Subject: A serving robot for our restaurant dealers

Hello,

We make restaurant equipment and sell it through dealers, who install and service it themselves. They keep asking for a robot that carries food from the kitchen to the tables and that guests enjoy. We want a waitress figure with two trays, 1.5 m tall, and expect to sell 600 a year. Our ex-works cost must stay below €2,500.

Each tray carries 5 kg, on a clear flat area of at least 300 x 240 mm. Bowls 110 mm high must fit on the lower one. Seated guests help themselves, so the rims belong between 650 and 1050 mm above the floor. Guests also lean on things: with both trays full, 80 N down on the front edge of the lower tray must not tip it on a level floor.

Dining rooms are tight. It may be 600 mm wide at most, and must turn on the spot in a 1.1 m aisle. It should reach 1 m/s, climb a 1 in 20 ramp, and cross floors that dip or rise by 8 mm under it. From full speed, fully laden, it must stop within 650 mm, on dry or freshly mopped tile. It must notice people and chairs, and carry an emergency stop to ISO 13850. If the power fails it must stay put on the ramp, yet staff must be able to push it away.

One charge lasts a 12 hour day, a third of it on the move. Our 24 V dock has two sprung pins, 80 mm above the floor and 50 mm apart. Our hand charger has a two-pin GX16 plug.

Soup gets spilled on it, and it is wiped down every night. Two people lift it from a van, so 50 kg is the limit. A dealer should change the battery in ten minutes, and a wheel drive on site, with ordinary hand keys.

Regards,
Product management

---

**What the dining room asks**

I plan for 45 kg empty, so 55 kg or 540 N laden. A ramp of 3 degrees takes 28 N, pulling away at 0.5 m/s² another 28 N, and rolling at 3 percent about 16 N: 72 N in all. The harder case is balance. The trays hang far ahead of a base that may not grow, and a guest presses on the outermost edge.

**A base that turns where it stands**

Two driven wheels share one axis in the middle, with four castors in the corners. The farthest point from the turning centre is the lower tray's corner, at 474 mm, so the robot turns within 950 mm.

A rigid axle between four castors would be cheaper, but an 8 mm dip would leave its wheels hanging. Each drive therefore rides on a 5 mm steel trailing arm with 10 mm of travel each way. A spring of 1.9 N/mm, fitted 20 mm short, pushes down 223 mm behind the pivot; the wheel is 128 mm behind it. That gives 38 x 223 / 128 = 66 N, and the drive's own weight makes it about 100 N on each wheel.

The pivot lies 48 mm above the floor. Braking takes 48/128, or 0.38, of its force off the wheel; a pivot at axle height would take 0.59.

**Staying upright**

I estimate the laden centre of mass at 50 mm ahead of the axle and 470 mm high, to be confirmed by weighing. The front castors trail to 171 mm ahead. Weight gives 540 x 0.121 = 65 N m against tipping, and the sprung wheels take back 200 x 0.171 = 34 N m. Just over 30 N m remain before the rear castors lift. The guest's 80 N acts 265 mm beyond the castors: 21 N m.

So more spring is no free gain: every extra 10 N per wheel costs 3.4 N m of balance. The 4.5 kg battery goes to the back of the bottom plate, 143 mm behind the axle. Under the column it would give away about 5 N m.

Steel bars under the front and rear edges, 12 mm above the floor, end a tilt as skids.

**Drive and brakes**

A 0.32 N m servo motor on a 20:1 planetary reducer gives 0.32 x 20 x 0.9, or a good 5.7 N m, at each wheel. The ramp case needs 72 x 0.075 / 2 = 2.7 N m. At 3000 rpm the 150 mm wheel runs at 1.18 m/s; the controller limits it to 1.0.

A wheel straight on the reducer's shaft would put 270 N x 62 mm = 17 N m of bending into it when the wheels carry the whole robot over a crest. Instead a C45 axle runs in two 6002 bearings in an aluminium housing. The outer bearing then sees 270 x 24.5 / 17 = 390 N, far below its static rating of 2,850 N.

Spring-applied brakes of 0.065 N m give 35 N at the floor by themselves, against 28 N on the ramp. A held button releases them for pushing. In a quick stop the reducer's losses and rolling add to them, 35 / 0.9 + 16 = 55 N in all, and the drivers hold the stop to that, or 1.0 m/s² on the level. A stop at 1.3 m/s² would tip the robot forward with 72 N x 0.47 m = 34 N m, of which the unloaded wheels give back 5, so braking a tenth harder would lift the rear castors. The gentler stop leaves about 9 N m with food in the middle of the trays; dishes pushed to the front take nearly all of it. Brakes of 0.12 N m would make it 64 / 0.9 + 16 = 87 N.

**Arms that carry, shells that don't**

Moving shoulders would have to hold 28 N m of food alone, for a gesture nobody asked for. The arms are fixed. Bent 25 x 1.5 mm steel tubes have welded stubs that plug into a shoulder beam, and two 3 mm steel rack sides, screwed to bosses on the forearms, carry both trays. With full trays and a guest leaning on the middle of the edge, each tube is stressed to about 65 MPa at its weakest section, the first hole for the rack's bosses. On a corner one tube takes nearly all 80 N, which makes about 105 MPa; S235 yields at 235. Fatigue at the welded hole is still to be worked out.

Below, three laser-cut steel plates are spaced by eight hexagon posts, and four 20 mm square tubes rise to the waist. Laser cutting, bending and sawing need no dedicated tools at 600 a year. Ribs along the bottom plate carry the castor loads in to the posts, and hold the one turned bar that lines up both pivots.

**A skin at 600 a year**

The cost limit rules out large injection moulds for skirt and torso. These are vacuum-formed in 3 mm ABS, in front and back halves that lean inward to leave their plugs. Forming gives no bosses, so cemented cleats, rings and screwed foot blocks do the joining.

Arms, head and ears need ribs, lugs and thin tongues. They are small enough to justify injection moulds.

**Trays**

The carriers lie 200 mm apart in height. Over the lower mat 130 mm stay free even beneath the forearms. Each formed ABS tray sits on a 5 mm aluminium carrier, with a rubber mat against sliding.

**Seeing, touching and stopping**

One planar laser scanner looks out of a slot 180 to 215 mm above the floor, open round the front and past square on both sides. It does both navigation and leg detection, which is cheaper than several scanners. Two ultrasonic sensors look back, and one looks up from the apron for table tops.

Switching edges stand 6 mm proud of the hem, front and rear. They and the stop button act through relays, without software: the brakes close, the drivers stop the wheels, and about two seconds later their supply is cut.

**Power and leads**

The 24 V, 30 Ah pack, when aged to 80 percent, still yields 518 Wh with a tenth held back. At a mean 36 W that is 14 hours; 20 Ah would last 12 only when new. Dock contacts sit on the skirt's back at the pins' height, and a GX16 socket sits higher up.

The brakes' release button has a small reserve battery of its own, stuck to the equipment panel above the computer. Fed by the main pack, it would fail when that is flat or unplugged, or its breaker is out. The two brakes draw 10 W, so 0.8 Ah hold them open for 24 x 0.8 / 10 = 1.9 hours. The main pack keeps the reserve full, and it is checked at each start.

Motor leads hang in loops so that the arms can swing. Upper leads rise inside the column through grommets. Each arm's lead plugs in under the shoulder beam. The main board stands upright under a steel hood, and the computer's sockets face down, away from drips.

**Building it and opening it**

The welded base takes safety edges, foot blocks and castors first, then complete drives from the side, then springs, deck and column. Torso, arms, screen and head follow. The skirt halves slide on from front and back; rack, trays and battery come last.

For the battery, four hatch screws and two thumb screws come out, and the pack lifts by its handle. With the hatch off and its leads unplugged there, the skirt's back comes off after six more screws. For a drive, trays, rack and both skirt halves come off; the deck stays.

**Check against the brief**

- Height 1500 mm: met.
- Width 600 mm: met, 532 over the safety edges.
- Aisle 1.1 m: met, 950 mm.
- Mass 50 kg: not shown yet. 45 kg is planned; the pieces' masses must be summed before release, and the robot weighed.
- Tray area: met on the lower tray, 334 x 271 mm between the screw heads, which stand 1.25 mm above the mat. On the upper tray the chest overhangs the rear of this area by up to 37 mm, from about 75 mm above the mat, so tall glasses belong further forward. Above about 120 mm only 271 - 37 = 234 mm of the 240 stay clear: missed there, until the chest is 6 mm flatter.
- Bowls 110 mm high: met, 130 mm.
- Rim heights: met, 729 and 929 mm.
- 5 kg a tray and 80 N on the edge: met by calculation for food in the middle of the trays, with 10 N m in hand. Dishes all at the front would use up most of that, so the centre of mass must first be calculated from the pieces; to be tested.
- Speed: met, 1.0 m/s, which is the controller's limit.
- Ramp, driving and holding: met, with 2.7 of 5.7 N m and 28 of 35 N.
- Dips and rises of 8 mm: met for travel. In such a dip a wheel keeps only about 54 N, so grip is reduced there. On such a rise each wheel presses 46 N harder: 15 N m of balance remain, and a quick stop takes 22, so softer springs must be found before release. A sharp sill must be taken with some way on; the speed that doesn't tip it is to be worked out.
- Stopping: met by calculation from the limit of 1.0 m/s. Mopped tile grips with only about 55 N, and the gentle stop allows no more on dry tile, so it takes 1.0² / (2 x 1.0) = 0.50 m, wet or dry, and 0.58 m if relays and drivers respond within 80 ms; to be tested, also on the brakes alone and with the dishes at the front. From 1.2 m/s it would take 1.2² / (2 x 1.0) = 0.72 m, and more wheel load would cost balance.
- People and chairs: missed, for want of sensors at the trays; the rest is to be tested. No sensor covers the lower tray's corners, so the map must keep the trays off the tables. A map knows no child's head, so sensors at tray height must watch these corners, also in turns; their kind and place are to be worked out. The thin safety edges serve only a creep of 0.05 m/s: with the same 80 ms the robot then stops in 4 + 1 = 5 mm, where 0.1 m/s would take 8 + 5 = 13 mm.
- ISO 13850: to be assessed on the finished circuit, which must reach at least performance level c. The yellow ground behind the button isn't in the model yet.
- Pushing by hand with the power off: met by calculation. The reserve battery bypasses the breaker and holds the brakes open for 1.9 hours, even with the main pack flat or unplugged.
- 12 hours: met by calculation, also with an aged battery; to be tested, as the 36 W are estimated. At 80 percent the 30 Ah pack still gives 30 x 24 x 0.8 x 0.9 = 518 Wh, or 43 W for 12 hours: 7 W more than estimated, for the tray sensors and for error. Driving without a halt would then give about 10 hours. The pack has dense cells, because a taller one would strike the main board's plugs on its way out, and is weighted to 4.5 kg, because a lighter one would cost balance.
- Dock and charger: met, contacts 80 mm up and 50 mm apart, and a two-pin GX16 socket.
- Spills and wiping: to be tested. The slot is open, and the wheel bearings' housings have no seals, so no hosing. The opening round the scanner leads to the servo drivers' deck and needs a seal.
- Service times: to be tested. Hand keys: met, hexagon keys of 2.5 to 5 mm.
- Cost: not costed; parts, tools and labour must be priced against the €2,500 before release. Formed shells, laser-cut steel, fixed arms and a single scanner serve it.

The tray sensors, softer springs, flatter chest, scanner seal and yellow ground are not yet in the model that follows, and hold up its release.

design.py (build123d, millimetres) builds the pieces and their assembly, and ends with product, the parts list, where each made piece names the folder of its shop programs. Its other words: bodies: what moves as one, the first standing still; joins: how the copies of a body hold; joints: a tree, each at 0 in the pose drawn; stops: copies that meet at the end of a range; couples: gears, screws, belts and cables; rolls: how it runs on the floor; springs: their two ends; cables: drawn only; order: each copy with the way it comes from, and how far; show: about six seconds of the product at work; along: threaded on before the wire is fixed; carries: the load of its use; yearly: how many are made in a year; spec: the ratings, loads, sizes and flows of such a product; drives: what moves each axis; tools: tool points with their payload; unit: two parts of one bought reducer or screw. Part 1 of 4:

FILE: design.py
"""Restaurant serving robot: a waitress figure with two trays on a sprung two-wheel base. It faces -Y; +X is its left."""

import math
from functools import cache

from build123d import *


SIDES = (1, -1)  # left, right
CLEAR = {3: 3.4, 4: 4.5, 5: 5.5, 6: 6.6, 8: 9}  # clearance holes, ISO 273
PITCH = {3: 0.5, 4: 0.7, 5: 0.8, 6: 1, 8: 1.25}
LEAD_IN = 0.5
GLUE_GAP = 0.05
TRIM = 0.075  # a formed shell stops this far short of its seam, for the cement
ON_BASE = (Align.CENTER, Align.CENTER, Align.MIN)
HANGING = (Align.CENTER, Align.CENTER, Align.MAX)

# Skin
HEIGHT = 1500
SEAM_Y = 15  # the front and back shells meet here
DRAFT = 1.5
WALL = 3
ARM_WALL = 2.5
HEM_Z = 30  # the hem ends square instead of curling under, so that it leaves its plug
SKIRT_TOP = 927
# z, half width; front: depth, fullness, taper; back: depth, fullness
SKIRT_ROWS = (
    (-20, 267, 269, 3.8, 0, 232, 2.6),
    (60, 263, 265, 3.8, 0, 228, 2.6),
    (120, 259, 260, 3.8, 0, 222, 2.6),
    (215, 245, 244, 3.7, 0, 209, 2.6),
    (370, 220, 212, 3.4, 0, 189, 2.5),
    (520, 191, 177, 3, 0, 167, 2.4),
    (660, 160, 141, 2.7, 0, 143, 2.3),
    (780, 129, 104, 2.5, 0, 117, 2.3),
    (850, 110, 80, 2.4, 0, 97, 2.3),
    (900, 101, 67, 2.4, 0, 87, 2.3),
    (970, 101, 67, 2.4, 0, 87, 2.3),
)
TORSO_ROWS = (
    (875, 96, 62, 2.4, 0, 82, 2.3),
    (930, 96, 62, 2.4, 0, 82, 2.3),
    (965, 107, 90, 2.8, 0.1, 79, 2.7),
    (1010, 125, 127, 3.1, 0.2, 79, 3.4),
    (1055, 137, 146, 3.2, 0.24, 79, 3.8),
    (1100, 140, 130, 3.1, 0.22, 79, 3.8),
    (1145, 141, 91, 3, 0.15, 74, 3.6),
    (1174, 140, 62, 2.8, 0.05, 64, 3),
    (1189, 126, 52, 2.5, 0, 57, 2.6),
    (1198, 90, 49, 2.1, 0, 52, 2.1),
    (1209, 58, 48, 2, 0, 48, 2),
    (1226, 47, 47, 2, 0, 47, 2),
    (1295, 47, 47, 2, 0, 47, 2),
)
ARM_X = 172  # an arm's halves meet here
ARM_FULLNESS = 2.2
TONGUE_W, TONGUE_REACH, TONGUE_PLAY, TONGUE_AT = 5, 4, 0.15, (0.15, 0.35, 0.55, 0.85)  # at these shares of an arm's length
# back edge y, z; front edge y, z; depth of the outer half and of the inner half
ARM_ROWS = (
    (34, 1181, 18, 1181, 7, 16),
    (47, 1176, 5, 1176, 19, 42),
    (63, 1160, -11, 1160, 32, 62),
    (72, 1130, -20, 1130, 39, 68),
    (74, 1080, -20, 1080, 40, 56),
    (74, 1020, -13, 1020, 39, 38),
    (74, 962, -7, 968, 37, 32),
    (73, 900, -8, 930, 36, 31),
    (57, 857, -16, 911, 35, 30),
    (14, 840, -34, 901, 34, 29),
    (-50, 842, -68, 897, 32, 27),
    (-130, 847, -130, 895, 30, 27),
    (-190, 849, -190, 895, 33, 35),
    (-236, 851, -236, 895, 33, 37),
    (-260, 861, -260, 888, 22, 25),
    (-269, 869, -269, 881, 8, 9),
)

# Scanner slot
SLOT_Z = (180, 215)
SLOT_BACK_Y = -110  # its back wall sweeps round to the sides
SLOT_BACK_R = 460
SLOT_BACK_DRAFT = 5
SLOT_LIP_R = 8
SLOT_COVE_R = 10
ROOF_RIM = 18
SCANNER_Y = -172
SCANNER_D, SCANNER_H = 76, 41
SCANNER_PLAY = 2
FRONT_SONAR_Z = 520  # it leans back with the apron, and looks up for table tops and arms; the lower tray lies 23 degrees off its axis

# Back of the skirt
HATCH_Z = 310
HATCH_OPENING = (210, 260)  # it bares the main board and the battery lid's screws, and leaves a finger's room on each side of the pack
HATCH_LAP = (10, 20)
HATCH_R = 12
HATCH_SCREW_X, HATCH_SCREW_Z = 75, 140
HATCH_SEAL_W, HATCH_SEAL_T, HATCH_SEAL_INSET = 4, 1.5, 1
PANEL_ROW_Z, PANEL_ROW_X = 495, 45  # breaker, power button and charge socket
BREAKER_HOLE, POWER_HOLE, SOCKET_HOLE = 20, 19, 16.25
STOP_Z, STOP_HOLE = 860, 22.5  # the mushroom stands clear of the skirt, for a blow of the palm (ISO 13850)
RELEASE_Z = 790  # the hand that pushes the robot holds this button, which lifts the brakes
SONAR_X, SONAR_Z, SONAR_D = 60, 125, 18.75  # both look back, each turned 5 degrees outward; their beams meet after 130, and span the robot's width after 300
DOCK_Z, DOCK, DOCK_PAD, DOCK_PAD_X = 80, (96, 36, 6), (38, 26, 2), 25  # it backs onto the dock's sprung pins, which reach over the rear strip
DOCK_PAD_PROUD, DOCK_STUD_X, DOCK_STUD_L, DOCK_GLAND, DOCK_SAG = 1, 20, 10, 12, 0.2

# What holds the skirt's two halves
CLEAT = (24, 24)
CLEAT_Z = (120, 440, 720)
FOOT_BLOCK, FOOT_BLOCK_L, FOOT_BLOCK_BEVEL = 20, 28, 3
FOOT_SCREW_IN, FOOT_GAP, HEM_HOLE = 19, 0.5, 5  # the gap leaves the curved shell room past a block's corners
FOOT_X, FOOT_FRONT_Y, FOOT_BACK_Y = 45, (-90, -168), 130  # the blocks stay on the bottom plate and carry the skirt, which is screwed to them from outside
BELT_SCREW_X, BELT_HOLE = 50, 10  # 3 of play each way under a wide washer, for the welded column's length and the shell's shrinkage and heat

# Torso
WAIST_Z = 905  # top of the waist plate
WAIST_RING_T = 10
TORSO_Z = (WAIST_Z + WAIST_RING_T + 2, 1256)
NECK_R = TORSO_ROWS[-1][1]
NECK_RING_T = 6
NECK_RING_Z = TORSO_Z[1] - NECK_RING_T  # flush with the neck's trimmed edge: both stand on the bench while the cement sets
TORSO_CLEAT_Z = (988, 1075)
COLLAR_W, COLLAR_PLAY = 6, 0.5  # the collar centres the torso's lower edge, and dams the waist ring's opening
WAIST_SEAL_H, WAIST_SEAL_LAP, WAIST_SEAL_GRIP = 5, 1.5, 0.6  # the lip sheds spills over the skirt's edge
SCREEN_Z, SCREEN_FACE_Y = 1078, 97  # the touch screen on the back
SCREEN = (205, 135, 29)
SCREEN_R, SCREEN_PLAY = 7, 1

# Head
HEAD_R = 123
HEAD_Z = HEIGHT - HEAD_R
CHEEK_ANGLE = 32  # below this the ball runs out into the chin
CHIN_Z, CHIN_R = 1250, 51
HEAD_LIP, NECK_PLAY = 3, 1.2
WINDOW = (188, 122)
WINDOW_CORNER_X, WINDOW_R = 85, 14
WINDOW_T, WINDOW_SUNK, WINDOW_LEDGE, WINDOW_PLAY = 2.5, 1, 7, 0.3
EYE_X, EYE_D = 47, 20
CAMERA_D = 16  # between the eyes
EAR_R, EAR_TIP_X, EAR_HOLE_R = 55, 149, 46
EAR_FLANK = (36, 134)  # radius and x of the bell's turning point
EAR_WALL = 2.5
EAR_GAP = 1.5  # the sound comes out round the ear's rim
EAR_FINGER, EAR_FINGERS = (14, 1.5), 4
EAR_MAGNET, EAR_BOSS_D, EAR_POST = (6, 3), 9, 40  # four magnets hold each ear on the loudspeaker's posts
HEAD_FRAME_Y = -50  # front face of the head frame
HEAD_BOSSES = [(s * 25, HEAD_Z + t * 72) for s in SIDES for t in SIDES]
HEAD_BOSS_D, HEAD_BOSS_PILOT, HEAD_BOSS_CLEAR = 7, 2.8, 3.9
LUG_W, LUG_T, LUG_SCREW_Y = 16, 2, 37  # the head's back is screwed on through the ears

# Column and arm cores
BEAM, BEAM_WALL, BEAM_HALF = 30, 2, 78
BEAM_Y, BEAM_Z = 30, 1120
STUB, STUB_WALL, STUB_FROM = 25, 3, 28
STUB_SCREW_X = (40, 66)
CORE_D, CORE_WALL, CORE_BEND = 25, 1.5, 50
CORE_Y = BEAM_Y + (BEAM - 2 * BEAM_WALL - STUB) / 2  # the screws draw the stub to the beam's back wall
STUB_Z = BEAM_Z - (BEAM - 2 * BEAM_WALL - STUB) / 2
FOREARM_Z, CORE_END_Y = 872, -244
HAND_BOSS_Y, HAND_BOSS_D, HAND_BOSS_PIN = (-128, -222), 14, 10
SADDLE_Z, SADDLE_Y, SADDLE_T = (990,), (-75, -200), 1.2
STUB_NOTCH = (32, 44, 3)  # in the torso's side: deep, high, corner
PAD_Y, PAD_Z, PAD, PAD_T = -178, 832, 86, 24
PAD_LEAD = (PAD_Y, 866)
PAD_LEAD_HOLE = 10  # it passes a JST PH plug, and so do the saddles' notches
SADDLE_LEAD = 19  # the pad's lead runs this far outside the core's axis
COUPLER, COUPLER_X = (24, 10, 8), 62  # the arm's lead plugs in under the shoulder beam

# Chassis
FLOOR_T, MIDDLE_T, TOP_T, WAIST_T = 3, 2, 4, 6
POST_L, POST_HEX, POST_STUD, POST_TAP = 135, 16, 14, 16
POSTS = [(s * 100, y) for y in (-48, 48) for s in SIDES]
FLOOR_Z = HEM_Z - FLOOR_T  # underside of the bottom plate
MIDDLE_Z = HEM_Z + POST_L
DECK_Z = MIDDLE_Z + MIDDLE_T
TOP_Z = DECK_Z + POST_L
COLUMN_Z = TOP_Z + TOP_T
# A flat bar under the bottom plate's edge backs each safety edge over its whole height, and is the skid that ends a tilt
RIM_T, RIM_H, RIM_FLAT, RIM_GAP = 3, 15, 8, 10  # the edge's lead passes between its left and right half
FRONT, REAR = -1, 1
RIMS = {FRONT: (246, 58, ((10, 420), (65, 125), (10, 300))), REAR: (239, 16, ((7, 420), (11, 235), (60, 180)))}  # from the axle, first straight, and each bend's angle and radius
EDGE_H, EDGE_DEEP, EDGE_R, EDGE_Z = 15, 10, 3, 22  # the uncut switching profile stands 6 proud of the hem
FLOOR_GROMMETS, FLOOR_HOLE = [(0, -215), (-98, 192)], 20
BEND_R = {2: 2.5, 3: 3.5, 4: 4.5, 5: 5}  # inside radius by thickness
MIDDLE_OUTLINE = ((130, 72), (170, 112), (202, 112), (202, 80), (190, -25), (120, -80), (50, -212))
TOP_OUTLINE = (236, -66, 74)  # both plates end ahead of the battery, which lifts straight up to the hatch
UPRIGHT, UPRIGHT_WALL = 20, 1.5
UPRIGHTS = [(s * 55, y) for y in (-15, 55) for s in SIDES]
PANEL_T, PANEL_W, PANEL_Z = 2, 120, (470, 690)
PANEL_Y = UPRIGHTS[-1][1] + UPRIGHT / 2  # its front face, on the rear uprights
DECK_GROMMETS = [(45, -84), (0, -84), (-45, -84), (0, SCANNER_Y)]
TOP_GROMMET, WAIST_GROMMET = (0, 25), (0, -8)
DECK_HOLE, TOP_HOLE, WAIST_HOLE = 30, 40, 30  # each passes a USB-A plug or a driver's plug beside the other leads
WAIST_SCREWS = UPRIGHTS  # their holes vent the tubes for welding
WAIST_OPENING = (78, -28, 40)
NECK_TUBE, NECK_TUBE_WALL, NECK_TUBE_TOP = 25, 2, 1350
NECK_FLANGE, NECK_FLANGE_T = (66, -23, 25), 5
NECK_SCREWS = [(s * 24, 0) for s in SIDES]
NECK_LEAD = (0, -6)
NECK_RING_HOLE, NECK_LEAD_HOLE = 20, 24  # the plastic ring keeps the leads off the metal, and passes the camera's USB-A plug
BRACKET_T, BRACKET_W, BRACKET_SCREW_X = 2, 96, 22
VESA = 75

# Wheel drive, measured along the axle from the robot's middle
WHEEL_D, WHEEL_W, WHEEL_X, WHEEL_RIM = 150, 40, 210, 126
AXLE_Z = WHEEL_D / 2
RATIO = 20
FRAME_60, FRAME_PILOT, FRAME_PCD = 60, 50, 70  # 60 mm servo flange
MOTOR_X, MOTOR_L, MOTOR_SHAFT = 90, 85, 8
MOTOR_LEADS = (-32, -52, -75)  # power, encoder and brake, from the motor's flange
REDUCER_X, REDUCER_SHAFT, REDUCER_SHAFT_L, REDUCER_TAP = 148, 14, 28, 10
BEARING = (15, 32, 9)  # 6002
BEARING_RING, BEARING_EDGE, SPACER_L = 20.4, 0.3, 8
BEARING_SEAT = BEARING[1] - 0.02  # N7
BEARING_X = [181 + k * (BEARING[2] + SPACER_L) for k in range(2)]
CIRCLIP_X = BEARING_X[1] + BEARING[2]
CIRCLIP_GROOVE = (33.7, 1.3)  # DIN 472
HOUSING_FLANGE, HOUSING_FLANGE_T, HOUSING_D, HOUSING_BORE, HOUSING_END = 82, 8, 44, 27, 211
HOUSING_RECESS = (FRAME_PILOT + 0.04, 3.5)
AXLE_X, AXLE_SOCKET, AXLE_SOCKET_DEEP, AXLE_COLLAR = (153, 229), 24, 24, 19
AXLE_D, AXLE_TAP = BEARING[0] + 0.008, 12  # k5
KEY, KEY_L, KEY_SUNK = 5, 16, 3  # DIN 6885
KEY_X = (165, 219)
HUB_KEYWAY = 2.3  # its depth, DIN 6885
SOCKET_KEYWAY_L, RUN_OUT_D = 20.5, 6  # the socket's blind keyway ends in a cross hole
HUB_X = WHEEL_X + WHEEL_W / 2
WASHER_D, WASHER_T = 24, 5
WHEEL_PLAY = 3

# Suspension
SWING_T, SWING_X = 5, REDUCER_X + HOUSING_FLANGE_T
PIVOT_Y, PIVOT_Z = -128, 48  # low and far ahead, so that braking takes little load off the wheel
PIVOT_X, PIVOT_D, PIVOT_L = 148, 10, 40
PIVOT_DROP, NOSE_R = AXLE_Z - PIVOT_Z, 15
PIVOT_SEAT, PIVOT_TAP = 10, 15  # the screw's shoulder stands this deep in the bar, so that its thread takes no bending
PIVOT_BAR_D, PIVOT_BAR_END = 22, 20  # one turned bar holds both pivots in line, and so sets the wheels' toe
WHEEL_TRAVEL = 10
SWING = round(math.degrees(math.asin(WHEEL_TRAVEL / -PIVOT_Y)), 1)
SLEEVE_D, SLEEVE_COLLAR, SLEEVE_BORE, SLEEVE_L = 20, 24, 12, PIVOT_L - 2.2
SLEEVE_X = PIVOT_X + (PIVOT_L - SLEEVE_L) / 2
WELD_PLAY = 0.2  # in laser-cut holes and slots
SWING_SIN, SWING_COS = math.sin(math.radians(SWING)), math.cos(math.radians(SWING))
ROD_X, ROD_Y, ROD_D, ROD_COLLAR, ROD_TAP = 186, 95, 12, 18, 12
TAB_W, TAB_END_X, TAB_SLOT = 32, 202, (19, 13.5)
TAB_SLOT_Y = ROD_Y + 0.7  # the middle of the rod's way through the swinging tab
ROD_TOUCH_Y = ROD_Y + math.sqrt(ROD_COLLAR ** 2 - TAB_SLOT[1] ** 2) / 2
ROD_COLLAR_H = PIVOT_Z - HEM_Z + (PIVOT_DROP - (ROD_TOUCH_Y - PIVOT_Y) * SWING_SIN) / SWING_COS  # the droop stop
# The spring (1.9 N/mm, fitted 20 short) and the drive's weight put 100 N on each wheel: both grip with 100 N on a dry floor, and 55 on wet tile.
SPRING_WIRE, SPRING_D, SPRING_COILS, SPRING_FREE = 2.2, 22, 16, 105
SPRING_Z = AXLE_Z + SWING_T
BUFFER, BUFFER_Y, HORN_R = 20, -5, 10
HORN = (MIDDLE_Z - BUFFER - HORN_R - PIVOT_Z + PIVOT_Y * SWING_SIN) / SWING_COS - PIVOT_DROP  # the bump stop

# Battery and electrics
BATTERY, BATTERY_Y, BATTERY_PLAY = (160, 126, 130), 143, 1.5
BATTERY_LEAD = (45, 196)
HANDLE, HANDLE_T, HANDLE_PLAY = (110, 16, 32), 7, 3  # the pack's handle stands through a window in the lid
BAY_T, BAY_LIP, BAY_EAR, BAY_EAR_Y = 2, 18, 18, (BATTERY_Y - 40, BATTERY_Y + 40)
BAY_X = BATTERY[0] / 2 + BATTERY_PLAY + BAY_T
FOAM, FOAM_GAP, FOAM_Y = (100, 20, 8), 5.5, 26
LID_Z = HEM_Z + BAY_T + BATTERY[2] + FOAM_GAP
LID_SCREWS = [(s * (BAY_X + 11), sum(BAY_EAR_Y) / 2) for s in SIDES]
SCANNER_MOUNT_T, SCANNER_PCD, SCANNER_MOUNT_BORE = 5, 56, DECK_HOLE + 8
DRIVER, DRIVER_EAR, DRIVER_AT = (76, 72, 28), 11, [(s * 45, -13) for s in SIDES]
COMPUTER, COMPUTER_Z, COMPUTER_SCREW_X = (130, 104, 38), 540, 35
COMPUTER_SOCKETS = {"supply": -50, "screen": -22, "audio": -8, "camera": 8, "scanner": 22, "serial": 50}  # on its underside, out of the drips
CONVERTER, CONVERTER_Z = (50, 60, 28), 650
CONVERTER_SOCKETS = {"computer": -15, "screen": 0, "supply": 15}
RESERVE, RESERVE_Z, RESERVE_SOCKET_X = (50, 60, 30), 650, 15  # the brake release's own battery, between the converter's nuts
EAR_T, EAR_W = 2, 12  # the fixing ears of bought boxes
PLUG = (12, 10, 8)  # and their sockets
BOARD_T, STANDOFF = 1.6, 8
MAIN_BOARD, MAIN_BOARD_Z, MAIN_BOARD_HOLES = (200, 100), 388, (150, 90)  # it stands on the rear uprights and faces the hatch; its Y points down
MAIN_SOCKETS = {"battery": (56, 37), "left drive": (-50, 38), "right drive": (-62, 38), "charger": (-62, 9), "dock": (-62, -2), "power": (72, 2), "converter": (66, -21),
                "front sonar": (-74, -22), "right sonar": (-62, -43), "stop": (-47, -43), "right pad": (-34, -43), "right brake": (-23, -43), "bus": (-7, -43),
                "left brake": (11, -43), "face": (23, -43), "left pad": (34, -43), "computer": (46, -43), "left sonar": (61, -43),
                "front edge": (-91, 14), "rear edge": (-91, 30), "release": (91, -28), "reserve": (84, -10)}
HOOD_T, HOOD_W, HOOD_Z, HOOD_DEEP = 2, 206, (332, 448), 45  # the hood carries the main board, and keeps drips off it
FACE_BOARD, FACE_BOARD_HOLES, FACE_STANDOFF, LED_X = (120, 44), (108, 32), 25, 40
FACE_SOCKETS = {"supply": (8, 4), "audio": (-8, 4), "left speaker": (25, 4), "right speaker": (-25, 4)}

# Ribs and castor bridges
CASTOR_WELL, CASTOR_Y = 84, (-186, 154)  # each castor swivels as far out in its corner as the rim allows
BRIDGE_T, BRIDGE_W, BRIDGE_R, BRIDGE_LEG, BRIDGE_SPAN = 3, 68, 10, 40, 86
RIB_T, RIB_X = 3, 112  # each rib runs between the posts and a pair of bridges
RIB_CROWN, RIB_TOP, RIB_ARCH, RIB_ARCH_Z = 120, 150, 84, 125
RIB_TAB, RIB_TAB_Y = 20, (-90, 100)
CASTORS = [(s * (RIB_X + RIB_T + BRIDGE_T + BRIDGE_SPAN / 2), y) for y in CASTOR_Y for s in SIDES]

# Head frame
HEAD_FRAME_T, HEAD_FRAME_BAR, HEAD_FRAME_X, HEAD_FRAME_WING = 4, 66, 88, 60
HEAD_FRAME_Z, HEAD_FRAME_END_Y = (1288, 1457), (59, 56)
HEAD_FRAME_WINDOW = (72, 30)
HUB_D, HUB_BORE, HUB_CAP, HUB_PCD, HUB_TAP = 45, NECK_TUBE + 0.3, 5, 35, 10
HUB_Z = HEAD_FRAME_Z[0] + HEAD_FRAME_T
HUB_SET_Z = 1342
LENS_FLANGE, LENS_FLANGE_T, LENS_PROUD = 24, 2, 0.5

# Tray rack
RACK_X, RACK_T, RACK_FLANGE_X, RACK_CORNER = 225, 3, 152, 5
RACK_Z = (702, 902)  # the faces that the carriers lie on
RACK_RAIL = 19
RACK_RAIL_Y = ((-118, -298), (-88, -256))
RACK_WEB_Y = ((-127, -274), (-101, -245))
PAD_SCREWS = 60.3  # 86 type wall box
PAD_SOCKET = 10
TRAY, TRAY_H, TRAY_R, TRAY_RIM, TRAY_SLOPE, TRAY_COVE = (440, 325), 22, 45, 9, 28, 6
TRAY_T = 3.2
TRAY_Y = (-274, -230)
TRAY_SCREW_Y = (122, -10)
TRAY_FLOOR_INSET = TRAY_RIM + (TRAY_H - TRAY_T) * math.tan(math.radians(TRAY_SLOPE))
MAT_T, MAT_INSET, MAT_HOLE = 1.5, 27, 11
CARRIER_T, CARRIER_W, CARRIER_Y, CARRIER_BAR, CARRIER_RELIEF = 5, 380, (-115, 138), 22, 13
CARRIER_SIDE = 48
DISH_D, DISH_X = 210, -25

# Neckerchief: the band's height from the knot round to the nape, and the tips of the two tails
BAND_D, KNOT_D = 17, 30
BAND_Z = (1188, 1197, 1207, 1215, 1221, 1225, 1226)
TAIL_TIPS, TAIL_W, TAIL_T = ((-62, 1085), (45, 1060)), 40, 7

# Standard parts
BUTTON_HEAD = {3: (5.7, 1.65, 2), 4: (7.6, 2.2, 2.5), 5: (9.5, 2.75, 3), 6: (10.5, 3.3, 4), 8: (14, 4.4, 5)}  # ISO 7380: across, high, key
CAP_HEAD = {4: (7, 4, 3), 5: (8.5, 5, 4), 6: (10, 6, 5)}  # ISO 4762
SET_SCREW_L, INSERT_L, TAPPING_L = 10, 8, 13
CLINCH = {4: (5.4, 7.9, 2), 5: (6.4, 8.7, 2), 6: (8.7, 11, 4)}  # self-clinching nuts: hole, across, high
CIRCLIP_T, CIRCLIP_LUG, CIRCLIP_BACK, CIRCLIP_GAP = 1.2, 5.4, 3.2, 6.6
BUSH_L, BUSH_FLANGE, BUSH_FLANGE_T = 10, 18, 1
RIVET_NUT_HOLE, RIVET_NUT_HEAD, RIVET_NUT_HEAD_T, RIVET_NUT_L, RIVET_NUT_THREAD = 6, 9, 1, 10, 4.5
STANDOFF_HEX, STANDOFF_STUD = 5.5, 6
THUMB_HEAD, THUMB_DISC, THUMB_H, THUMB_COLLAR, THUMB_L, THUMB_GROOVES = 16, 3.5, 9.5, 8, 8, 46  # DIN 464, M4
CASTOR_D, CASTOR_W, CASTOR_H, CASTOR_TRAIL, CASTOR_HUB, CASTOR_AXLE = 50, 20, 70, 15, 25, 6
CASTOR_TREAD_R, CASTOR_PLATE_R = 6, 8
CASTOR_PLATE, CASTOR_T, CASTOR_HOLES, CASTOR_RACE, CASTOR_RACE_H = 60, 2, 48, 40, 8
SPEAKER, SPEAKER_DEEP, SPEAKER_CUT, SPEAKER_PITCH, SPEAKER_BASKET, SPEAKER_FLANGE_T = 52, 32, 48, 42, 18, 0.8
STOP_D, STOP_COLLAR, STOP_COLLAR_H, STOP_HEAD, STOP_HEAD_H, STOP_RISE, STOP_TRAVEL = 22, 29.5, 11, 40, 19, 39, 5
STOP_BARREL, STOP_DEEP, STOP_BLOCKS, STOP_NUT_H = 13, 47, (20, 38), 6
POWER_D, POWER_HEAD, POWER_BUTTON, POWER_TRAVEL, POWER_BARREL, POWER_DEEP = 19, 22, 14.5, 2.5, 16, 37
BREAKER_HEAD, BREAKER_BARREL, BREAKER_DEEP, PANEL_NUT_H = 24, 12, 42, 3
SOCKET_D, SOCKET_FRONT, SOCKET_BACK = 16, 11.5, 12
SONAR_HEAD, SONAR_DEEP = 22, 18
MOTOR_D, MOTOR_FLANGE_T, MOTOR_SHAFT_L, MOTOR_GLAND_H, PILOT_H = 58, 8, 25, 5, 3
PLUG_H = PLUG[2]
POWER_SAG, RELEASE_SAG, BREAKER_SAG, SOCKET_SAG, STOP_SAG = 0.3, 0.4, 0.3, 0.15, 0.6  # the shell curves away under each nut
CAMERA_FLANGE, CAMERA_DEEP, CAMERA_LENS = 20, 16, 9
BELT_WASHER, BELT_SAG = (16, 4.3, 1.2), 0.1


def slab(x, y, z):
    """A block between two values along each axis."""
    return Solid.make_box(abs(x[1] - x[0]), abs(y[1] - y[0]), abs(z[1] - z[0]), Plane((min(x), min(y), min(z))))


def solve(measure, wanted, low, high):
    """Where a steadily rising or falling measure has the wanted value."""
    rising = measure(high) > measure(low)
    for _ in range(30):
        middle = (low + high) / 2
        low, high = (middle, high) if (measure(middle) < wanted) == rising else (low, middle)
    return middle


class Skin:
    """One half of a flowing body: arches that stand on a parting plane. A row holds an arch's two feet, its height, its fullness and its taper."""

    def __init__(self, plane, rows, sections):
        self.plane, self.rows, self.sections = plane, rows, sections
        self.steps = [max(math.dist(a[:2], b[:2]), math.dist(a[2:4], b[2:4]), abs(a[4] - b[4])) for a, b in zip(rows, rows[1:])]
        rates = [[(v - u) / step for u, v in zip(a, b)] for a, b, step in zip(rows, rows[1:], self.steps)]
        inner = [[2 * p * q / (p + q) if p * q > 0 else 0 for p, q in zip(a, b)] for a, b in zip(rates, rates[1:])]
        self.slopes = [rates[0], *inner, rates[-1]]

    def row(self, share):
        """The arch at a share of the length, on curves that never overshoot the rows."""
        s, k = share * sum(self.steps), 0
        while k < len(self.steps) - 1 and s > self.steps[k]:
            s, k = s - self.steps[k], k + 1
        t, h = s / self.steps[k], self.steps[k]
        return [(1 - t) ** 2 * ((1 + 2 * t) * a + t * h * p) + t * t * ((3 - 2 * t) * b + (t - 1) * h * q)
                for a, b, p, q in zip(self.rows[k], self.rows[k + 1], self.slopes[k], self.slopes[k + 1])]

    def point(self, share, turn):
        """A point of the outside; turn runs from 0 at one foot to 180 at the other, and the arch leans in by the draft."""
        x0, y0, x1, y1, high, full, taper = self.row(share)
        c, s = math.cos(math.radians(turn)), math.sin(math.radians(turn))
        r = (abs(c) ** full + max(s, 0) ** full) ** (-1 / full)
        lean = math.tan(math.radians(DRAFT)) * 2 * high / math.dist((x0, y0), (x1, y1))
        u = r * c * (1 - lean * r * s - taper * max(r * s, 0) ** 2)
        return self.plane.origin + self.plane.x_dir * ((x0 + x1 + u * (x1 - x0)) / 2) + self.plane.y_dir * ((y0 + y1 + u * (y1 - y0)) / 2) + self.plane.z_dir * (high * r * s)

    def normal(self, share, turn):
        along = self.point(share + 0.002, turn) - self.point(share - 0.002, turn)
        round_ = self.point(share, turn + 0.1) - self.point(share, turn - 0.1)
        way = along.cross(round_).normalized()
        return way * math.copysign(1, way.dot(self.point(share, turn) * 2 - self.point(share, 0) - self.point(share, 180)))

    def seat(self, z, turn, inset=0):
        """The plane that touches the skin at a height, its Z outward and its Y upward."""
        share = solve(lambda s: self.point(s, turn).Z, z, 0, 1)
        if inset:
            share = solve(lambda s: self.point(s, turn).Z, z + inset * self.normal(share, turn).Z, 0, 1)
        out = self.normal(share, turn)
        return Plane(self.point(share, turn) - out * inset, Vector(0, 0, 1).cross(out), out)

    def seat_at(self, x, z, inset=0):
        share = solve(lambda s: self.point(s, 90).Z, z, 0, 1)
        return self.seat(z, solve(lambda turn: self.point(share, turn).X, x, 0, 180), inset)

    @cache
    def solid(self, inset=0):
        """The body, or the room inside a wall; it runs on past the parting plane."""
        turns, wires = range(-14, 195, 8), []
        for k in range(self.sections):
            share = k / (self.sections - 1)
            points = [self.point(share, t) - self.normal(share, t) * inset if inset else self.point(share, t) for t in turns]
            if share in (0, 1):  # the ends are flat
                way = (self.point(share, 0) - self.point(share, 180)).cross(self.plane.z_dir).normalized()
                level = sum(p.dot(way) for p in points) / len(points)
                points = [p + way * (level - p.dot(way)) for p in points]
            wires.append(Wire([Edge.make_spline(points, parameters=list(range(len(points)))), Edge.make_line(points[-1], points[0])]))
        return Solid.make_loft(wires)


def upright_halves(rows, sections):
    front = Skin(Plane((0, SEAM_Y, 0), (1, 0, 0), (0, -1, 0)), [(-w, z, w, z, *r[:3]) for z, w, *r in rows], sections)
    back = Skin(Plane((0, SEAM_Y, 0), (-1, 0, 0), (0, 1, 0)), [(-w, z, w, z, *r[3:], 0) for z, w, *r in rows], sections)
    return front, back


SKIRT_FRONT, SKIRT_BACK = upright_halves(SKIRT_ROWS, 34)
TORSO_FRONT, TORSO_BACK = upright_halves(TORSO_ROWS, 58)
ARM_OUTER = Skin(Plane((ARM_X, 0, 0), (0, 1, 0), (1, 0, 0)), [(*r[:4], r[4], ARM_FULLNESS, 0) for r in ARM_ROWS], 64)
ARM_INNER = Skin(Plane((ARM_X, 0, 0), (0, -1, 0), (-1, 0, 0)), [(-r[0], r[1], -r[2], r[3], r[5], ARM_FULLNESS, 0) for r in ARM_ROWS], 64)
ACROSS, AHEAD, BEHIND, ALL_Z = (-400, 400), (-400, SEAM_Y - TRIM), (SEAM_Y + TRIM, 400), (0, 1600)


@cache
def contour(skins, z, inset, arcs=12):
    """The skin's plan at a height, as a chain of arcs; one half alone is closed along the seam."""
    points = []
    for skin in skins:
        half = [skin.seat(z, 90 * k / arcs, inset).origin for k in range(2 * arcs + 1)]
        points = points[:-1] + [(p.X, p.Y if 0 < k < 2 * arcs else SEAM_Y) for k, p in enumerate(half)]
    if len(skins) == 2:
        points[-1] = points[0]
    with BuildSketch() as plan:
        with BuildLine():
            for k in range(0, len(points) - 2, 2):
                ThreePointArc(*points[k:k + 3])
            if len(skins) == 1:
                Line(points[-1], points[0])
        make_face()
    return plan.sketch


def bore(seats, d, depth=12):
    """Holes square to a shell."""
    return [Solid.make_cylinder(d / 2, depth, seat.offset(-depth / 2)) for seat in seats]


# ---- Skirt

def side_x(skin, y, z):
    """How wide the skin is at a point near the seam."""
    return abs(skin.seat(z, solve(lambda turn: skin.seat(z, turn).origin.Y, y, 0, 45)).origin.X)


def foot_place(skin, x):
    seat = skin.seat_at(x, HEM_Z, WALL + FOOT_GAP)
    return Location(Plane((seat.origin.X, seat.origin.Y, HEM_Z), (-seat.z_dir.X, -seat.z_dir.Y, 0), (0, 0, 1)))


FOOT_PLACES = [foot_place(SKIRT_FRONT, s * side_x(SKIRT_FRONT, y, HEM_Z)) for y in FOOT_FRONT_Y for s in SIDES]
FOOT_PLACES += [foot_place(SKIRT_BACK, s * x) for x in (FOOT_X, side_x(SKIRT_BACK, FOOT_BACK_Y, HEM_Z)) for s in SIDES]
FOOT_FACE = Plane((FOOT_BLOCK / 2 * math.tan(math.radians(FOOT_BLOCK_BEVEL)), 0, FOOT_BLOCK / 2), z_dir=Vector(-1, 0, 0).rotate(Axis.Y, FOOT_BLOCK_BEVEL))
HEM_SEATS = [Plane(place * FOOT_FACE.offset(FOOT_GAP + WALL).location) for place in FOOT_PLACES]
HATCH_SEATS = [SKIRT_BACK.seat_at(s * HATCH_SCREW_X, HATCH_Z + t * HATCH_SCREW_Z) for s in SIDES for t in SIDES]
BREAKER_SEAT, SOCKET_SEAT = (SKIRT_BACK.seat_at(s * PANEL_ROW_X, PANEL_ROW_Z) for s in SIDES)
SONAR_SEATS = [SKIRT_BACK.seat_at(s * SONAR_X, SONAR_Z) for s in SIDES]
FRONT_SONAR_SEAT = SKIRT_FRONT.seat_at(0, FRONT_SONAR_Z)
POWER_SEAT, RELEASE_SEAT, STOP_SEAT, DOCK_SEAT = (SKIRT_BACK.seat_at(0, z) for z in (PANEL_ROW_Z, RELEASE_Z, STOP_Z, DOCK_Z))
DOCK_STUD_SEATS = [Plane(DOCK_SEAT.location * Pos(s * DOCK_STUD_X, 0)) for s in SIDES]
BELT_SEATS = [skin.seat_at(s * BELT_SCREW_X, WAIST_Z + WAIST_RING_T / 2) for skin in (SKIRT_FRONT, SKIRT_BACK) for s in SIDES]
BASE_COVER_HOLES = [(HEM_SEATS[:4], HEM_HOLE)]
SKIRT_FRONT_HOLES = [(BELT_SEATS[:2], BELT_HOLE), ([FRONT_SONAR_SEAT], SONAR_D)]
SKIRT_BACK_HOLES = [(BELT_SEATS[2:], BELT_HOLE), (HATCH_SEATS, RIVET_NUT_HOLE), ([BREAKER_SEAT], BREAKER_HOLE), ([POWER_SEAT, RELEASE_SEAT], POWER_HOLE), ([SOCKET_SEAT], SOCKET_HOLE),
                    ([STOP_SEAT], STOP_HOLE), (SONAR_SEATS, SONAR_D), (HEM_SEATS[4:], HEM_HOLE), ([DOCK_SEAT], DOCK_GLAND + 1), (DOCK_STUD_SEATS, CLEAR[4])]
ROOF_TOP = SLOT_Z[1] + WALL + TRIM


def make_skirt_front():
    with BuildPart() as shell:
        add(SKIRT_FRONT.solid())
        add(slab(ACROSS, AHEAD, (ROOF_TOP, SKIRT_TOP)), mode=Mode.INTERSECT)
        add(SKIRT_FRONT.solid(WALL), mode=Mode.SUBTRACT)
        add([hole for seats, d in SKIRT_FRONT_HOLES for hole in bore(seats, d)], mode=Mode.SUBTRACT)
    return shell.part


def make_skirt_back():
    with BuildPart() as shell:
        add(SKIRT_BACK.solid())
        add(slab(ACROSS, BEHIND, (HEM_Z + TRIM, SKIRT_TOP)), mode=Mode.INTERSECT)
        add(SKIRT_BACK.solid(WALL), mode=Mode.SUBTRACT)
        with BuildSketch(Plane.XZ):
            with Locations((0, HATCH_Z)):
                RectangleRounded(*HATCH_OPENING, HATCH_R)
        extrude(amount=-300, mode=Mode.SUBTRACT)
        add([hole for seats, d in SKIRT_BACK_HOLES for hole in bore(seats, d)], mode=Mode.SUBTRACT)
    return shell.part


HATCH = tuple(size + 2 * lap for size, lap in zip(HATCH_OPENING, HATCH_LAP))
HATCH_GAP = RIVET_NUT_HEAD_T + 0.1  # it stands on the rivet nuts; the gap is sealed at the top and sides, and vents the base below


def make_hatch():
    with BuildPart() as hatch:
        with BuildSketch(Plane.XZ.offset(-100)):
            with Locations((0, HATCH_Z)):
                RectangleRounded(*HATCH, HATCH_R)
        extrude(amount=-200)
        add(SKIRT_BACK.solid(-HATCH_GAP - WALL), mode=Mode.INTERSECT)
        add(SKIRT_BACK.solid(-HATCH_GAP), mode=Mode.SUBTRACT)
        add(bore(HATCH_SEATS, CLEAR[4]), mode=Mode.SUBTRACT)
    return hatch.part


@cache
def base_body(inset):
    """The base below the slot: the slot's floor, its swept back wall, and the round lip where they meet the skin."""
    floor, reach, top = SLOT_Z[0] - inset, SLOT_BACK_R - inset * math.tan(math.radians(90 - SLOT_BACK_DRAFT) / 2), SLOT_Z[1] + 20
    lean = (top - floor) * math.tan(math.radians(SLOT_BACK_DRAFT))
    centre = (0, SLOT_BACK_Y + SLOT_BACK_R, 0)
    with BuildPart() as body:
        with BuildSketch(Plane.XZ.shift_origin((0, 0, 0)).offset(-centre[1])) as side:
            Polygon((0, 10), (800, 10), (800, floor), (reach, floor), (reach - lean, top), (0, top), align=None)
            fillet(side.vertices().sort_by_distance((reach, floor, 0))[0], SLOT_COVE_R + inset)
        revolve(axis=Axis(centre, (0, 0, 1)))
        add(SKIRT_FRONT.solid(inset), mode=Mode.INTERSECT)
        skin = body.faces().filter_by(GeomType.BSPLINE).sort_by(SortBy.AREA)[-1]
        fillet([e for e in skin.edges() if e.center().Y < 0 and floor - 1 < e.center().Z < top - 1], SLOT_LIP_R - inset)
    return body.part


def make_base_cover():
    with BuildPart() as cover:
        add(base_body(0))
        add(slab(ACROSS, AHEAD, (HEM_Z + TRIM, SLOT_Z[1] - TRIM)), mode=Mode.INTERSECT)
        add(base_body(WALL), mode=Mode.SUBTRACT)
        with BuildSketch(Plane.XY.offset(SLOT_Z[0] - 2 * WALL)):  # open to the rear, so that the cover slides off past the scanner
            SlotCenterPoint((0, SLOT_BACK_Y), (0, SCANNER_Y), SCANNER_D + 2 * SCANNER_PLAY)
        extrude(amount=2 * SCANNER_H, mode=Mode.SUBTRACT)
        add([hole for seats, d in BASE_COVER_HOLES for hole in bore(seats, d)], mode=Mode.SUBTRACT)
    return cover.part


# ---- Torso

SCREEN_WINDOW = (SCREEN[0] + 2 * SCREEN_PLAY, SCREEN[1] + 2 * SCREEN_PLAY, SCREEN_R + SCREEN_PLAY)
NOTCH_Z = BEAM_Z - 6  # the pad's lead passes under the stub


def make_torso_front():
    with BuildPart() as shell:
        add(TORSO_FRONT.solid())
        add(slab(ACROSS, AHEAD, TORSO_Z), mode=Mode.INTERSECT)
        add(TORSO_FRONT.solid(WALL), mode=Mode.SUBTRACT)
    return shell.part


def make_torso_back():
    deep, high, corner = STUB_NOTCH
    with BuildPart() as shell:
        add(TORSO_BACK.solid())
        add(slab(ACROSS, BEHIND, TORSO_Z), mode=Mode.INTERSECT)
        add(TORSO_BACK.solid(WALL), mode=Mode.SUBTRACT)
        with BuildSketch(Plane.XZ):
            with Locations((0, SCREEN_Z)):
                RectangleRounded(*SCREEN_WINDOW)
        extrude(amount=-200, mode=Mode.SUBTRACT)
        with BuildSketch(Plane.YZ):
            with Locations((SEAM_Y, NOTCH_Z)):
                RectangleRounded(2 * deep, high, corner)
        extrude(amount=200, both=True, mode=Mode.SUBTRACT)
    return shell.part


# ---- Arms: each moulding is a body less a hollow

SHOULDER_GAP, SHOULDER_STEP_Y = 1, SEAM_Y + 6


def saddle(plane, notched):
    """A drafted rib across an arm's half; the plane's X points into the half, and its Z along the core."""
    thick = SADDLE_T / 2 + 45 * math.tan(math.radians(0.6))
    with BuildPart() as rib:
        with BuildSketch(Plane(plane.origin, plane.x_dir, -plane.y_dir)):
            Polygon((0.5, -SADDLE_T / 2), (45, -thick), (45, thick), (0.5, SADDLE_T / 2), align=None)
        extrude(amount=55, both=True)
        with Locations(plane):
            Cylinder(CORE_D / 2 + GLUE_GAP, 10, mode=Mode.SUBTRACT)
        if notched:  # for the pad's lead
            with BuildSketch(plane):
                SlotCenterToCenter(2 * SADDLE_LEAD, PAD_LEAD_HOLE)
            extrude(amount=5, both=True, mode=Mode.SUBTRACT)
    return rib.part


def blades(*sections):
    """Drafted blades square to the outer half's rim. A section gives its height over the seam, and how far inside the rim it begins."""
    parts = []
    for share in TONGUE_AT:
        for turn in (0, 180):
            out = ARM_OUTER.normal(share, turn)
            rim = Plane(ARM_OUTER.point(share, turn), (0, -out.Y, -out.Z), (1, 0, 0))
            with BuildPart(mode=Mode.PRIVATE) as blade:
                for height, start in sections:
                    grow = height * math.tan(math.radians(0.6))
                    with BuildSketch(rim.offset(height)):
                        with Locations((start, 0)):
                            Rectangle(ARM_WALL + TONGUE_W + grow - start, SADDLE_T + 2 * grow, align=(Align.MIN, Align.CENTER))
                loft(ruled=True)
            parts.append(blade.part)
    return parts


def tongues():
    """They reach across the seam, with a lead-in, and line up the inner half's rim."""
    return blades((-TONGUE_REACH, ARM_WALL + 1), (0, ARM_WALL + TONGUE_PLAY))


@cache
def arm_body(skin):
    with BuildPart() as body:
        add(skin.solid())
        add(slab((ARM_X, ARM_X + 100 * skin.plane.z_dir.X), ACROSS, ALL_Z), mode=Mode.INTERSECT)
        if skin is ARM_INNER:  # it hugs the torso
            add(TORSO_FRONT.solid(-SHOULDER_GAP) & slab(ACROSS, (-400, SHOULDER_STEP_Y), ALL_Z), mode=Mode.SUBTRACT)
            add(TORSO_BACK.solid(-SHOULDER_GAP) & slab(ACROSS, (SHOULDER_STEP_Y, 400), ALL_Z), mode=Mode.SUBTRACT)
        else:
            add(tongues())
    return body.part


def boss_room():
    """Where the hand bosses come up through the forearm."""
    return [Pos(ARM_X, y, FOREARM_Z) * Solid.make_cylinder(HAND_BOSS_D / 2 + 0.5, 30) for y in HAND_BOSS_Y]


@cache
def arm_hollow(skin):
    pull = skin.plane.z_dir
    ribs = [saddle(Plane((ARM_X, CORE_Y, z), pull, (0, 0, 1)), skin is ARM_OUTER) for z in SADDLE_Z]
    ribs += [saddle(Plane((ARM_X, y, FOREARM_Z), pull, (0, 1, 0)), skin is ARM_OUTER) for y in SADDLE_Y]
    with BuildPart() as hollow:
        add(skin.solid(ARM_WALL))
        add(ribs, mode=Mode.SUBTRACT)
        add(boss_room())
        if skin is ARM_OUTER:
            add(blades((0, ARM_WALL / 2), (35, ARM_WALL / 2)) + tongues(), mode=Mode.SUBTRACT)
            with BuildSketch(Plane.YZ.offset(ARM_X + 15)):
                with Locations(PAD_LEAD):
                    Circle(PAD_LEAD_HOLE / 2)
            extrude(amount=30)
    return hollow.part


@cache
def arm_half(skin, side):
    with BuildPart() as half:
        add(arm_body(skin))
        add(arm_hollow(skin), mode=Mode.SUBTRACT)
        if side < 0:
            mirror(about=Plane.YZ, mode=Mode.REPLACE)
    return half.part


def make_left_arm_outer():
    return arm_half(ARM_OUTER, 1)


def make_left_arm_inner():
    return arm_half(ARM_INNER, 1)


def make_right_arm_outer():
    return arm_half(ARM_OUTER, -1)


def make_right_arm_inner():
    return arm_half(ARM_INNER, -1)


# ---- Head, about its centre

HEAD = Pos(0, SEAM_Y, HEAD_Z)
CHIN = CHIN_Z - HEAD_Z


@cache
def skull(inset):
    """A ball that runs out into the chin."""
    with BuildPart() as body:
        with BuildSketch(Plane.YZ):
            with BuildLine(mode=Mode.PRIVATE):
                cheek = CenterArc((0, 0), HEAD_R, 90, -90 - CHEEK_ANGLE)
                jaw = TangentArc(cheek @ 1, (CHIN_R, CHIN), tangent=cheek % 1)
            with BuildLine():
                ball = CenterArc((0, 0), HEAD_R - inset, 90, -90 - CHEEK_ANGLE)
                chin = TangentArc(ball @ 1, jaw @ 1 + (jaw.arc_center - jaw @ 1).normalized() * inset, tangent=ball % 1)
                Polyline(chin @ 1, (0, (chin @ 1).Y), ball @ 0)
            make_face()
        revolve(axis=Axis.Z)
    return body.part


def window_prism(grow):
    """The face window's barrel outline, drafted toward the front."""
    with BuildPart() as prism:
        for depth, more in ((55, grow), (135, grow + 1)):
            x, z, corner = WINDOW[0] / 2 + more, WINDOW[1] / 2 + more, WINDOW_CORNER_X + more
            with BuildSketch(Plane.XZ.offset(depth)) as outline:
                with BuildLine():
                    for s in SIDES:
                        ThreePointArc((s * corner, s * (3 - z)), (s * x, 0), (s * corner, s * (z - 3)))
                        ThreePointArc((s * corner, s * (z - 3)), (0, s * z), (-s * corner, s * (z - 3)))
                make_face()
                fillet(outline.vertices(), WINDOW_R + more)
        loft(ruled=True)
    return prism.part


@cache
def head_body(front):
    with BuildPart() as body:
        add(skull(0))
        add(slab(ACROSS, (0, -200 if front else 200), ACROSS), mode=Mode.INTERSECT)
        if front:  # the window's rebate and opening
            add(window_prism(WINDOW_PLAY) - skull(WINDOW_SUNK), mode=Mode.SUBTRACT)
            add(window_prism(-WINDOW_LEDGE), mode=Mode.SUBTRACT)
        else:  # the lip
            add(skull(WALL / 2 + 0.1) & slab(ACROSS, (-HEAD_LIP, 1), ACROSS))
    return body.part


@cache
def head_hollow(front):
    with BuildPart() as hollow:
        add(skull(WALL))
        Cylinder(EAR_HOLE_R, 300, rotation=(0, 90, 0))
        with Locations((0, 0, CHIN)):
            Cylinder(NECK_R + NECK_PLAY, 30)
        if front:
            add(skull(WALL / 2) & slab(ACROSS, (-HEAD_LIP - 0.2, 1), ACROSS))
            for x, z in HEAD_BOSSES:
                with Locations(Plane((x, HEAD_FRAME_Y - SEAM_Y, z - HEAD_Z), z_dir=(0, -1, 0))):
                    Cone(HEAD_BOSS_D / 2, HEAD_BOSS_D / 2 + 0.4, 40, align=ON_BASE, mode=Mode.SUBTRACT)
                    deep = math.sqrt((HEAD_R - WALL) ** 2 - x ** 2 - (z - HEAD_Z) ** 2) - (SEAM_Y - HEAD_FRAME_Y) - 1
                    Cone(HEAD_BOSS_PILOT / 2 + 0.1, HEAD_BOSS_PILOT / 2 - 0.15, deep, align=ON_BASE)
        else:
            add([head_lug(s) for s in SIDES], mode=Mode.SUBTRACT)
    return hollow.part


LUG_SEATS = [Plane((s * (HEAD_FRAME_X + 0.3 + LUG_T), LUG_SCREW_Y, 0), (0, s, 0), (s, 0, 0)) for s in SIDES]


def head_lug(side):
    """A drafted blade that runs forward from the head's back and lies against the frame's wing."""
    with BuildPart() as lug:
        for y in (LUG_SCREW_Y - 6, HEAD_R):
            grow = 2 * (y - LUG_SCREW_Y) * math.tan(math.radians(0.55))
            with BuildSketch(Plane.XZ.offset(-y)):
                with Locations((side * (HEAD_FRAME_X + 0.25 + LUG_T / 2), 0)):
                    Rectangle(LUG_T + grow, LUG_W + 2 * grow)
        loft(ruled=True)
    return lug.part


def head_half(front):
    with BuildPart() as half:
        add(head_body(front))
        add(head_hollow(front), mode=Mode.SUBTRACT)
        if not front:
            add(bore(LUG_SEATS, CLEAR[3]), mode=Mode.SUBTRACT)
    return half.part


def make_head_front():
    return head_half(True)


def make_head_back():
    return head_half(False)


WINDOW_R_IN = HEAD_R - WINDOW_SUNK
EYE_ANGLE = math.degrees(math.asin(EYE_X / HEAD_R))
EYE_SEATS = [Plane.XZ.rotated((0, 0, s * EYE_ANGLE)).offset(WINDOW_R_IN) for s in SIDES]
CAMERA_SEAT = Plane.XZ.offset(WINDOW_R_IN)

def window_blank():
    with BuildPart() as pane:
        Sphere(WINDOW_R_IN + WINDOW_T, rotation=(0, 0, 90))
        add(window_prism(0), mode=Mode.INTERSECT)
        Sphere(WINDOW_R_IN, rotation=(0, 0, 90), mode=Mode.SUBTRACT)
        add(bore([CAMERA_SEAT], CAMERA_D), mode=Mode.SUBTRACT)
    return pane.part


def make_face_window():
    with BuildPart() as pane:
        add(window_blank())
        add(bore(EYE_SEATS, EYE_D), mode=Mode.SUBTRACT)
    return pane.part


EAR_FOOT = math.sqrt((HEAD_R + EAR_GAP) ** 2 - EAR_R ** 2)
EAR_LAND, EAR_REACH = 1.5, 3
EAR_SEAT = HEAD_FRAME_X + SPEAKER_FLANGE_T + EAR_POST
EAR_MAGNETS = [(s * SPEAKER_PITCH / 2, t * SPEAKER_PITCH / 2) for s in SIDES for t in SIDES]


def ear_bell(inset):
    """The ear's outside, or its inside: a crown that flares into the head."""
    with BuildPart() as bell:
        with BuildSketch(Plane.XZ):
            with BuildLine(mode=Mode.PRIVATE):
                crown = TangentArc((0, EAR_TIP_X), EAR_FLANK, tangent=(1, 0))
                flare = TangentArc(crown @ 1, (EAR_R, EAR_FOOT + EAR_LAND), tangent=crown % 1)
            with BuildLine():
                turn, end = (arc @ 1 + (arc % 1).rotate(Axis.Z, -90) * inset for arc in (crown, flare))
                top = TangentArc((0, EAR_TIP_X - inset), turn, tangent=(1, 0))
                TangentArc(turn, end, tangent=top % 1)
                Polyline(end, (end.X, EAR_FOOT - inset), (0, EAR_FOOT - inset), top @ 0)
            make_face()
        revolve(axis=Axis.Z)
    return bell.part


def ear_body():
    with BuildPart() as body:
        add(ear_bell(0))
        with Locations((0, 0, EAR_FOOT)):
            Cylinder(EAR_HOLE_R + 1, EAR_REACH, align=HANGING)
    return body.part


def ear_finger():
    """It centres the ear in the head's hole."""
    (wide, thick), face, tip, root = EAR_FINGER, EAR_HOLE_R - 0.4, EAR_FOOT - EAR_REACH, EAR_SEAT
    with BuildPart() as finger:
        with BuildSketch(Plane.XZ):
            Polygon((face - thick, tip), (face - LEAD_IN, tip), (face, tip + 2), (face + 0.25, root), (face - thick - 0.25, root), align=None)
        revolve(axis=Axis.Z)
        with BuildSketch(Plane.YZ):
            Polygon((-wide / 2, tip), (wide / 2, tip), (wide / 2 + 0.5, root), (-wide / 2 - 0.5, root), align=None)
        extrude(amount=EAR_R, mode=Mode.INTERSECT)
    return finger.part


def ear_hollow():
    finger, (magnet_d, magnet_t) = ear_finger(), EAR_MAGNET
    with BuildPart() as hollow:
        add(ear_bell(EAR_WALL))
        Sphere(HEAD_R + EAR_GAP)
        with PolarLocations(0, EAR_FINGERS):
            add(finger, mode=Mode.SUBTRACT)
    with BuildPart() as bosses:
        with Locations(*[(x, y, EAR_SEAT) for x, y in EAR_MAGNETS]):
            Cone(EAR_BOSS_D / 2, EAR_BOSS_D / 2 + 0.3, 15, align=ON_BASE)
            Cylinder(magnet_d / 2 + GLUE_GAP, magnet_t, align=ON_BASE, mode=Mode.SUBTRACT)
            Cone(magnet_d / 2 - 0.4, magnet_d / 2 - 0.6, 15, align=ON_BASE, mode=Mode.SUBTRACT)
    return hollow.part - bosses.part


def make_ear_cap():
    with BuildPart() as cap:
        add(ear_body())
        add(ear_hollow(), mode=Mode.SUBTRACT)
    return cap.part


# ---- What holds the shells

SKIRT, TORSO = (SKIRT_FRONT, SKIRT_BACK), (TORSO_FRONT, TORSO_BACK)


def cleat_place(skins, side, z):
    """Flat across the seam, on its four corners."""
    def inside(skin, height):
        turn = math.degrees(CLEAT[0] / 2 / abs(skin.seat(height, 90).origin.Y - SEAM_Y))
        return Vector(side * abs(skin.seat(height, turn, WALL).origin.X), SEAM_Y + skin.plane.z_dir.Y * CLEAT[0] / 2, height)

    (a, b), (c, d) = ([inside(skin, z + t * CLEAT[1] / 2) for skin in skins] for t in (-1, 1))
    across, up = b + d - a - c, c + d - a - b
    seat = Plane((a + b + c + d) / 4, across, up.cross(across) * side)
    return Location(seat.offset(max(seat.to_local_coords(corner).Z for corner in (a, b, c, d))))


FOOT_SCREWS = [tuple((place * Pos(FOOT_SCREW_IN, 0, 0)).position)[:2] for place in FOOT_PLACES]
INSERT_HOLE, INSERT_DEEP = {4: 5, 5: 6}, INSERT_L + 4


def make_foot_block():
    with BuildPart() as block:
        with BuildSketch(Plane.XZ):
            Polygon((0, 0), (FOOT_BLOCK_L, 0), (FOOT_BLOCK_L, FOOT_BLOCK), (FOOT_BLOCK * math.tan(math.radians(FOOT_BLOCK_BEVEL)), FOOT_BLOCK), align=None)
        extrude(amount=FOOT_BLOCK / 2, both=True)
        with Locations((FOOT_SCREW_IN, 0, 0)):
            Hole(INSERT_HOLE[5] / 2)
        with Locations(FOOT_FACE):
            Hole(INSERT_HOLE[4] / 2, INSERT_DEEP)
    return block.part


def make_seam_cleat():
    with BuildPart() as cleat:
        with BuildSketch():
            RectangleRounded(*CLEAT, 2)
        extrude(amount=WALL)
    return cleat.part


def holes(points, d):
    """Round holes as a sketch of their own, for the caller to cut."""
    with BuildSketch(mode=Mode.PRIVATE) as circles:
        with Locations(*points):
            Circle(d / 2)
    return circles.sketch


def plate(outline, cuts, z, thickness):
    """A flat piece: an outline less its cuts."""
    with BuildPart() as piece:
        with BuildSketch(Plane.XY.offset(z)):
            add(outline)
            add(cuts, mode=Mode.SUBTRACT)
        extrude(amount=thickness, dir=(0, 0, 1))
    return piece.part


def panel(width, y, radius):
    """A rounded rectangle, centred across, between two values of Y."""
    with BuildSketch(mode=Mode.PRIVATE) as sketch:
        with Locations((0, sum(y) / 2)):
            RectangleRounded(width, abs(y[1] - y[0]), radius)
    return sketch.sketch


def make_slot_roof():
    z = SLOT_Z[1] + WALL / 2
    with BuildSketch() as opening:
        add(contour((SKIRT_FRONT,), z, ROOF_RIM, 6))
        add(holes([(0, SLOT_BACK_Y + SLOT_BACK_R)], 2 * (SLOT_BACK_R - 3 * WALL)), mode=Mode.INTERSECT)
    return plate(contour((SKIRT_FRONT,), z, 0), opening.sketch, SLOT_Z[1], WALL)


def make_waist_ring():
    with BuildSketch() as opening:  # it passes over the shoulder beam and the neck flange
        add(panel(2 * BEAM_HALF + 6, (BEAM_Y - BEAM / 2 - 3, BEAM_Y + BEAM / 2 + 3), 4))
        add(panel(WAIST_OPENING[0], WAIST_OPENING[1:], 12))
    outline = contour(SKIRT, WAIST_Z + WAIST_RING_T / 2, WALL + 2 * GLUE_GAP)
    with BuildPart() as ring_:
        add(plate(outline, [opening.sketch, holes(WAIST_SCREWS, CLEAR[5])], WAIST_Z, WAIST_RING_T))
        add([Solid.make_cylinder(INSERT_HOLE[4] / 2, INSERT_DEEP + WALL, seat.offset(-WALL - INSERT_DEEP)) for seat in BELT_SEATS], mode=Mode.SUBTRACT)
    return ring_.part


def make_waist_collar():
    outside, inside = (contour(TORSO, TORSO_Z[0], WALL + COLLAR_PLAY + more) for more in (0, COLLAR_W))
    return plate(outside, [inside], WAIST_Z + WAIST_RING_T, WAIST_RING_T)


def make_neck_ring():
    with BuildSketch() as opening:  # for the neck tube, and a driver on each side of it
        with Locations((0, BEAM_Y)):
            SlotOverall(2 * BRACKET_SCREW_X + 16, 16)
            Circle(NECK_TUBE / 2 + 5)
    cuts = [opening.sketch, holes([NECK_LEAD], NECK_RING_HOLE), holes(NECK_SCREWS, CLEAR[4])]
    return plate(contour(TORSO, NECK_RING_Z + NECK_RING_T / 2, WALL + 2 * GLUE_GAP, 4), cuts, NECK_RING_Z, NECK_RING_T)


# ---- Chassis

RODS = [(s * ROD_X, ROD_Y) for s in SIDES]
BUFFERS = [(s * (SWING_X + SWING_T / 2), BUFFER_Y) for s in SIDES]
SCANNER_SCREWS = [(SCANNER_PCD / 2 * math.sin(math.radians(a)), SCANNER_Y - SCANNER_PCD / 2 * math.cos(math.radians(a))) for a in (0, 120, 240)]
DRIVER_SCREWS = [(x, y + t * (DRIVER[1] + DRIVER_EAR) / 2) for x, y in DRIVER_AT for t in SIDES]
BOARD_SCREWS = [(s * MAIN_BOARD_HOLES[0] / 2, MAIN_BOARD_Z + t * MAIN_BOARD_HOLES[1] / 2) for s in SIDES for t in SIDES]
COMPUTER_SCREWS = [(s * COMPUTER_SCREW_X, COMPUTER_Z + t * (COMPUTER[1] + EAR_W) / 2) for s in SIDES for t in SIDES]
CONVERTER_SCREWS = [(s * (CONVERTER[0] + EAR_W) / 2, CONVERTER_Z) for s in SIDES]
BOARD_Y = PANEL_Y + HOOD_T + STANDOFF


def rim_line(end, out=0, start=0):
    """The left half of the front or the rear rim in plan, so far outside the bar's middle, from a place near the robot's centre line."""
    reach, straight, bends = RIMS[end]
    here, heading = Vector(RIM_GAP / 2 + straight, end * (reach + out)), Vector(1, 0)
    edges = [Edge.make_line((start, here.Y), here)]
    for angle, radius in bends:
        centre = here + heading.rotate(Axis.Z, -end * 90) * (radius + out)
        arc = [centre + (here - centre).rotate(Axis.Z, -end * angle * share) for share in (0, 0.5, 1)]
        heading = heading.rotate(Axis.Z, -end * angle)
        here = arc[-1] + heading * RIM_FLAT
        edges += [Edge.make_three_point_arc(*arc), Edge.make_line(arc[-1], here)]
    return Wire(edges)
